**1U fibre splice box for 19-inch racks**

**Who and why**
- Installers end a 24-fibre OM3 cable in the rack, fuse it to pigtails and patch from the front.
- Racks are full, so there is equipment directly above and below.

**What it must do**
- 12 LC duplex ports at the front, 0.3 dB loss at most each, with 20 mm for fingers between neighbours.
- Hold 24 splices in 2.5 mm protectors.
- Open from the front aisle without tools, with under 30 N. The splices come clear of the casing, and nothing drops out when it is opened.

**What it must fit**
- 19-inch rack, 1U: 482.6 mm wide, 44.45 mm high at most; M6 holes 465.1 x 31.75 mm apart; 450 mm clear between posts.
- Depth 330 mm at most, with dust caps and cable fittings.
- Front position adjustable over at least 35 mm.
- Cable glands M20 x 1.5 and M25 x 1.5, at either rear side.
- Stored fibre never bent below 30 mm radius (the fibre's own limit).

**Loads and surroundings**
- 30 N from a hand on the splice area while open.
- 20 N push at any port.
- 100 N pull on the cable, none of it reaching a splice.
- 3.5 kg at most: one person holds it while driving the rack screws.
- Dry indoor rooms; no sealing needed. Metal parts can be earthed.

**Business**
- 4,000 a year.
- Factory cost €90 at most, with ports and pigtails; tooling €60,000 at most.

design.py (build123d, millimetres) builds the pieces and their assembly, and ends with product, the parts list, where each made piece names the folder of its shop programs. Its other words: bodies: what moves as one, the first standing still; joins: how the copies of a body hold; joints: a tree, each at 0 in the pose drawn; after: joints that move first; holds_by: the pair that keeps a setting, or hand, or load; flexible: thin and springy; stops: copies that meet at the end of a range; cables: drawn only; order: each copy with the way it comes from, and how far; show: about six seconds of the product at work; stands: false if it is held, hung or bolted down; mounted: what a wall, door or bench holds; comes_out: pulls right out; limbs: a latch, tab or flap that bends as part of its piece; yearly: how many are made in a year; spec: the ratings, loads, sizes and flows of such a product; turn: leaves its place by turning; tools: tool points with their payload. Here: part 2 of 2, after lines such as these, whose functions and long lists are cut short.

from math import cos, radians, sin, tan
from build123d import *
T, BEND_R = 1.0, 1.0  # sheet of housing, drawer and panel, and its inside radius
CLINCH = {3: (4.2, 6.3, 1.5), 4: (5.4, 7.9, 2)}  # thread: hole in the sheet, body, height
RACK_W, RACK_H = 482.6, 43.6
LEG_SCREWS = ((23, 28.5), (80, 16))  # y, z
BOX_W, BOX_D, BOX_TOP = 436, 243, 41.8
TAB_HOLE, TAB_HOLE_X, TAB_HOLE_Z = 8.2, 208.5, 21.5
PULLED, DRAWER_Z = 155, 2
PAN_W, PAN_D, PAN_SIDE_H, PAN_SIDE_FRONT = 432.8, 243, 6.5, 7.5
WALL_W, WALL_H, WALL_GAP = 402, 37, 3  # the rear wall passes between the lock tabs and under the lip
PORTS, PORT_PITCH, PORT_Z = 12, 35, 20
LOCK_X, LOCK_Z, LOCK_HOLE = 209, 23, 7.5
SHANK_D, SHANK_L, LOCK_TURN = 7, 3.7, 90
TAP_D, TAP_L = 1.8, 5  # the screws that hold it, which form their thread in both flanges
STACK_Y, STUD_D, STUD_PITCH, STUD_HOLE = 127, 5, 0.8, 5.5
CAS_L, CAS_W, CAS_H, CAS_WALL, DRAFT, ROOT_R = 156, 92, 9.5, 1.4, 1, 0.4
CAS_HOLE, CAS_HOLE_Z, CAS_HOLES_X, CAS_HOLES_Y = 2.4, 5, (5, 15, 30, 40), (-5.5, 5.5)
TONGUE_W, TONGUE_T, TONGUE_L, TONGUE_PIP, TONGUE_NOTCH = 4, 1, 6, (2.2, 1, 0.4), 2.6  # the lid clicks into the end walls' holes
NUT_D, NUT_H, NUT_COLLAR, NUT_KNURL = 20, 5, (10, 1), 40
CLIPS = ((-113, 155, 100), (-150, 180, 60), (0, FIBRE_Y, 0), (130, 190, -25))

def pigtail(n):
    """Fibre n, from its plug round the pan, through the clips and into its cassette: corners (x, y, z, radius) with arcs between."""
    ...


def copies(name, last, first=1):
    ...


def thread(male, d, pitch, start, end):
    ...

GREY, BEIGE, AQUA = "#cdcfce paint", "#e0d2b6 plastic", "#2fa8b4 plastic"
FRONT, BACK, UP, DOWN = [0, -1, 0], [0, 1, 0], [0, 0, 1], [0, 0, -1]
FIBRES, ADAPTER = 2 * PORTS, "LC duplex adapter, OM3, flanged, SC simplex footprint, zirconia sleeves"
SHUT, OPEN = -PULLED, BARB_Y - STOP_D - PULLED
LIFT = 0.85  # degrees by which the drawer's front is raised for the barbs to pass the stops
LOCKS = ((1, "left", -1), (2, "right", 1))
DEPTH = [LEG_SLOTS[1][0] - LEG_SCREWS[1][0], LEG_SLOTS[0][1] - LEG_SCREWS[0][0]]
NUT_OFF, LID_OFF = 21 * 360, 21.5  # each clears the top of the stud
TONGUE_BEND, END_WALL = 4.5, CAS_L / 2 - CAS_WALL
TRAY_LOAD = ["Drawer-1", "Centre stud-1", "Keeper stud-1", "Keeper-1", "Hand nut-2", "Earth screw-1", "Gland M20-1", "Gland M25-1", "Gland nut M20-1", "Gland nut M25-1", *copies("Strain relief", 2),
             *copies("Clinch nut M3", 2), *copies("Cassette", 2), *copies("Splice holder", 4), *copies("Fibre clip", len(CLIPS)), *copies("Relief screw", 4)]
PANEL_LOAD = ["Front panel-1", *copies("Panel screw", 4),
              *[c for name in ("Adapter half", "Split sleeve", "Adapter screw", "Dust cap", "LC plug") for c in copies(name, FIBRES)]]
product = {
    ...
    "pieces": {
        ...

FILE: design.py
        "Keeper stud": {"bought": "STUD M5x10"},
        "Hand nut": {"bought": "flat knurled thumb nut M5, 20 x 5", "material": "steel", "finish": "zinc steel",
                     "threads": [thread(False, STUD_D, STUD_PITCH, [0, 0, 0], [0, 0, NUT_H])]},
        **{f"Clinch nut M{d}": {"bought": f"CLINCH M{d}", "finish": GREY} for d in CLINCH},

        # Their teeth bite through the paint, and bond the housing to the brackets; the drawer is earthed by a lead that comes in with the cable
        **{name: {"bought": "pan-head earthing screw M4x6, cross recess, toothed under the head", "material": "steel", "finish": "zinc steel",
                  "threads": [thread(True, 4, 0.7, [0, 0, 0], [0, 0, -6])]} for name in ("Bracket screw", "Earth screw")},
        "Relief screw": {"bought": "ISO7045 M3x4"},
        "Adapter screw": {"bought": "blunt pan-head thread-forming screw for plastics 1.8 x 5, cross recess", "material": "steel", "finish": "zinc steel",
                          "threads": [thread(True, TAP_D, -0.8, [0, 0, 0], [0, 0, -TAP_L])]},
        "Panel screw": {"bought": "countersunk cross-recessed screw M3x8, ISO 7046", "material": "steel", "finish": "zinc steel",
                        "threads": [thread(True, 3, 0.5, [0, 0, -1.3], [0, 0, -8])]},
    },
    "bodies": {"brackets": ["Left bracket-1", "Right bracket-1"],
               "housing": ["Housing-1", "Floor-1", *copies("Clinch nut M4", 4), *copies("Bracket screw", 4)],
               "drawer": TRAY_LOAD + PANEL_LOAD,  # the cassettes lift off after the lid
               **{f"{side} stud": [f"Lock stud-{i}", f"Retainer-{i}"] for i, side, _ in LOCKS},
               "nut": ["Hand nut-1"], "lid": ["Cassette lid-1"]},
    "joins": [["Floor-1", "Housing-1", "weld"],  # spot welds along both ledges
              # Self-clinching nuts and stud: the sheet flows into their undercuts, and their holes have no interference
              *[[c, "Housing-1", "press"] for c in copies("Clinch nut M4", 4)],
              *[[c, "Drawer-1", "press"] for c in ("Centre stud-1", "Keeper stud-1", *copies("Clinch nut M3", 2))],
              *[[c, "Drawer-1", "glue"] for c in copies("Fibre clip", len(CLIPS))],  # adhesive feet
              *[[f"Splice holder-{i + 1}", f"Cassette-{i // 2 + 1}", "snap"] for i in range(4)],
              *[[f"Dust cap-{i + 1}", f"Adapter half-{i // 2 + 1}", "press"] for i in range(FIBRES)],
              *[[f"LC plug-{i + 1}", f"Adapter half-{i // 2 + 1 + PORTS}", "snap"] for i in range(FIBRES)]],
    "joints": [{"name": "depth", "type": "slide", "on": "brackets", "moves": "housing", "at": [BOX_W / 2, *LEG_SCREWS[0]], "axis": BACK, "range": DEPTH,
                "holds_by": ["Bracket screw-3", "Right bracket-1"]},  # all four screws clamp it, and are slackened first
               # Both locks hold the shut drawer, and are opened first; with the keeper off, and lifted at its stops, it comes right out, as in the order of assembly
               {"name": "pull", "type": "slide", "on": "housing", "moves": "drawer", "at": [0, 0, DRAWER_Z], "axis": FRONT, "range": [SHUT, OPEN]},
               *[{"name": f"{side} lock", "type": "hinge", "on": "drawer", "moves": f"{side} stud", "at": [s * LOCK_X, -PULLED, LOCK_Z], "axis": [0, -s, 0],
                  "range": [0, LOCK_TURN], "holds_by": [f"Retainer-{i}", "Front panel-1"]} for i, side, s in LOCKS],
               {"name": "nut", "type": "screw", "on": "drawer", "moves": "nut", "at": [0, STACK_Y - PULLED, 0], "axis": UP, "pitch": STUD_PITCH, "range": [0, NUT_OFF],
                "comes_out": True, "holds_by": ["Hand nut-1", "Cassette lid-1"]},
               {"name": "lid", "type": "slide", "on": "drawer", "moves": "lid", "at": [0, STACK_Y - PULLED, 0], "axis": UP, "range": [0, LID_OFF],
                "comes_out": True, "holds_by": "hand", "after": {"pull": OPEN, "nut": NUT_OFF, "left tongue": TONGUE_BEND, "right tongue": TONGUE_BEND}}],
    "limbs": [{"name": f"{side} tongue", "of": "Cassette lid-1", "box": [[s * END_WALL - 2, s * CAS_HOLES_Y[1] - 3, -TONGUE_L - 1], [s * END_WALL + 2, s * CAS_HOLES_Y[1] + 3, -0.2]],
               "at": [s * (END_WALL - TONGUE_T / 2), STACK_Y - PULLED + s * CAS_HOLES_Y[1], DRAWER_Z + T + 2 * CAS_H], "axis": [0, s, 0], "range": [0, TONGUE_BEND]} for _, side, s in LOCKS],
    "stops": [{"joint": "pull", "at": SHUT, "between": ["Front panel-1", "Housing-1"]},
              {"joint": "pull", "at": OPEN, "between": ["Drawer-1", "Housing-1"]},
              *[{"joint": f"{side} lock", "at": end, "between": [f"Lock stud-{i}", "Front panel-1"]} for i, side, _ in LOCKS for end in (0, LOCK_TURN)],
              *[{"joint": "depth", "at": end, "between": ["Bracket screw-4" if end < 0 else "Bracket screw-3", "Right bracket-1"]} for end in DEPTH]],
    "cables": [pigtail(n) for n in range(FIBRES)],
    "order": [
        {"put": ["Housing-1"]},
        {"put": copies("Clinch nut M4", 2), "from": [1, 0, 0], "travel": 10},
        {"put": copies("Clinch nut M4", 4, 3), "from": [-1, 0, 0], "travel": 10},
        {"put": ["Floor-1"], "from": DOWN, "travel": 10},  # powder goes on after welding and clinching
        *[{"group": f"adapter {i}", "steps": [  # it comes so from its maker
            {"put": [f"Adapter half-{i}"]},
            {"put": copies("Split sleeve", 2 * i, 2 * i - 1), "from": BACK, "travel": 10},
            {"put": [f"Adapter half-{i + PORTS}"], "from": BACK, "travel": 10}]} for i in range(1, PORTS + 1)],
        {"group": "panel", "steps": [
            {"put": ["Front panel-1"]},
            {"put": [f"@adapter {i}" for i in range(1, PORTS + 1)], "from": BACK, "travel": 30},
            {"put": copies("Adapter screw", FIBRES), "from": FRONT, "travel": 20},
            {"put": copies("Lock stud", 2), "path": [[0, -4, 0], [0, 0, LOCK_Z - TAB_HOLE_Z], [0, -15, 0]]},
            *[{"put": [f"Retainer-{i}"], "turn": {"at": [s * LOCK_X, -PULLED, LOCK_Z], "axis": BACK, "angle": 90},
               "path": [[0, 2.4, 0], [0, 0, TAB_HOLE_Z - LOCK_Z], [0, 15, 0]]} for i, _, s in LOCKS]]},
        {"group": "tray", "steps": [
            {"put": ["Drawer-1"]},
            {"put": ["Centre stud-1", "Keeper stud-1"], "from": DOWN, "travel": 40},
            {"put": copies("Clinch nut M3", 2), "from": BACK, "travel": 5},
            {"put": ["@panel"], "from": FRONT, "travel": 30},
            {"put": copies("Panel screw", 2), "from": FRONT, "travel": 15},
            {"put": copies("Panel screw", 4, 3), "from": DOWN, "travel": 15},
            {"put": ["Gland M20-1", "Gland M25-1", "Earth screw-1"], "from": BACK, "travel": 15},
            {"put": ["Gland nut M20-1", "Gland nut M25-1"], "from": FRONT, "travel": 12},
            {"put": copies("Strain relief", 2), "from": UP, "travel": 40},
            {"put": copies("Relief screw", 4), "from": UP, "travel": 40},
            {"put": copies("Fibre clip", len(CLIPS)), "from": UP, "travel": 40},
            {"put": copies("LC plug", FIBRES), "from": BACK, "travel": 18},
            {"put": ["Cassette-1"], "from": UP, "travel": 40},  # each takes its twelve pigtails before it is covered
            {"put": copies("Splice holder", 2), "from": UP, "travel": 40},
            {"put": ["Cassette-2"], "from": UP, "travel": 30},
            {"put": copies("Splice holder", 4, 3), "from": UP, "travel": 30},
            {"put": ["Cassette lid-1"], "from": UP, "travel": 25},
            {"put": ["Hand nut-1"], "from": UP, "travel": 20},
            {"put": copies("Dust cap", FIBRES), "from": FRONT, "travel": 15}]},
        {"put": ["@tray"], "turn": {"at": [0, PAN_D - WALL_GAP - PULLED, DRAWER_Z], "axis": [-1, 0, 0], "angle": LIFT}, "from": FRONT, "travel": 130},
        {"put": ["Keeper-1"], "path": [[0, 0, 10.5], [11, 0, 0], [0, -34, 0], [0, 0, 40]]},  # in past the lock tab, then outward behind it
        {"put": ["Hand nut-2"], "from": UP, "travel": 20},
        {"put": ["Left bracket-1"], "from": [-1, 0, 0], "travel": 20},
        {"put": copies("Bracket screw", 2), "from": [-1, 0, 0], "travel": 15},
        {"put": ["Right bracket-1"], "from": [1, 0, 0], "travel": 20},
        {"put": copies("Bracket screw", 4, 3), "from": [1, 0, 0], "travel": 15}],
    "show": [{"move": {"pull": SHUT}, "seconds": 1.6},
             {"move": {"left lock": LOCK_TURN, "right lock": LOCK_TURN}, "seconds": 0.8},
             {"move": {"left lock": 0, "right lock": 0}, "seconds": 0.8},
             {"move": {"pull": OPEN}, "seconds": 2},
             {"move": {"pull": 0}, "seconds": 0.8}],
    "stands": False,
    "mounted": ["Left bracket-1", "Right bracket-1"],
    "spec": {"size": [RACK_W, None, RACK_H], "grams": 3040,
             "loads": [{"on": "Drawer-1", "newtons": 30, "way": DOWN, "at": [0, STACK_Y - PULLED, DRAWER_Z + T]},  # a hand at work on the open drawer
                       {"on": "Strain relief-1", "newtons": 100, "way": BACK},  # a tug on the incoming cable
                       {"on": "Adapter half-6", "newtons": 20, "way": BACK}],  # a patch cord going in
             "mates": [["Right bracket-1", "rack 19 1U"], ["Adapter half-1", "LC adapter"]],
             # The box stays in the rack: both studs are turned and pulled, one in each hand, the keeper is taken off by its hand nut, and the drawer is lifted over its stops
             "swap": {"pull": FRONT, "grip": "Lock stud-1", "release": "left lock", "tools": False}},
}
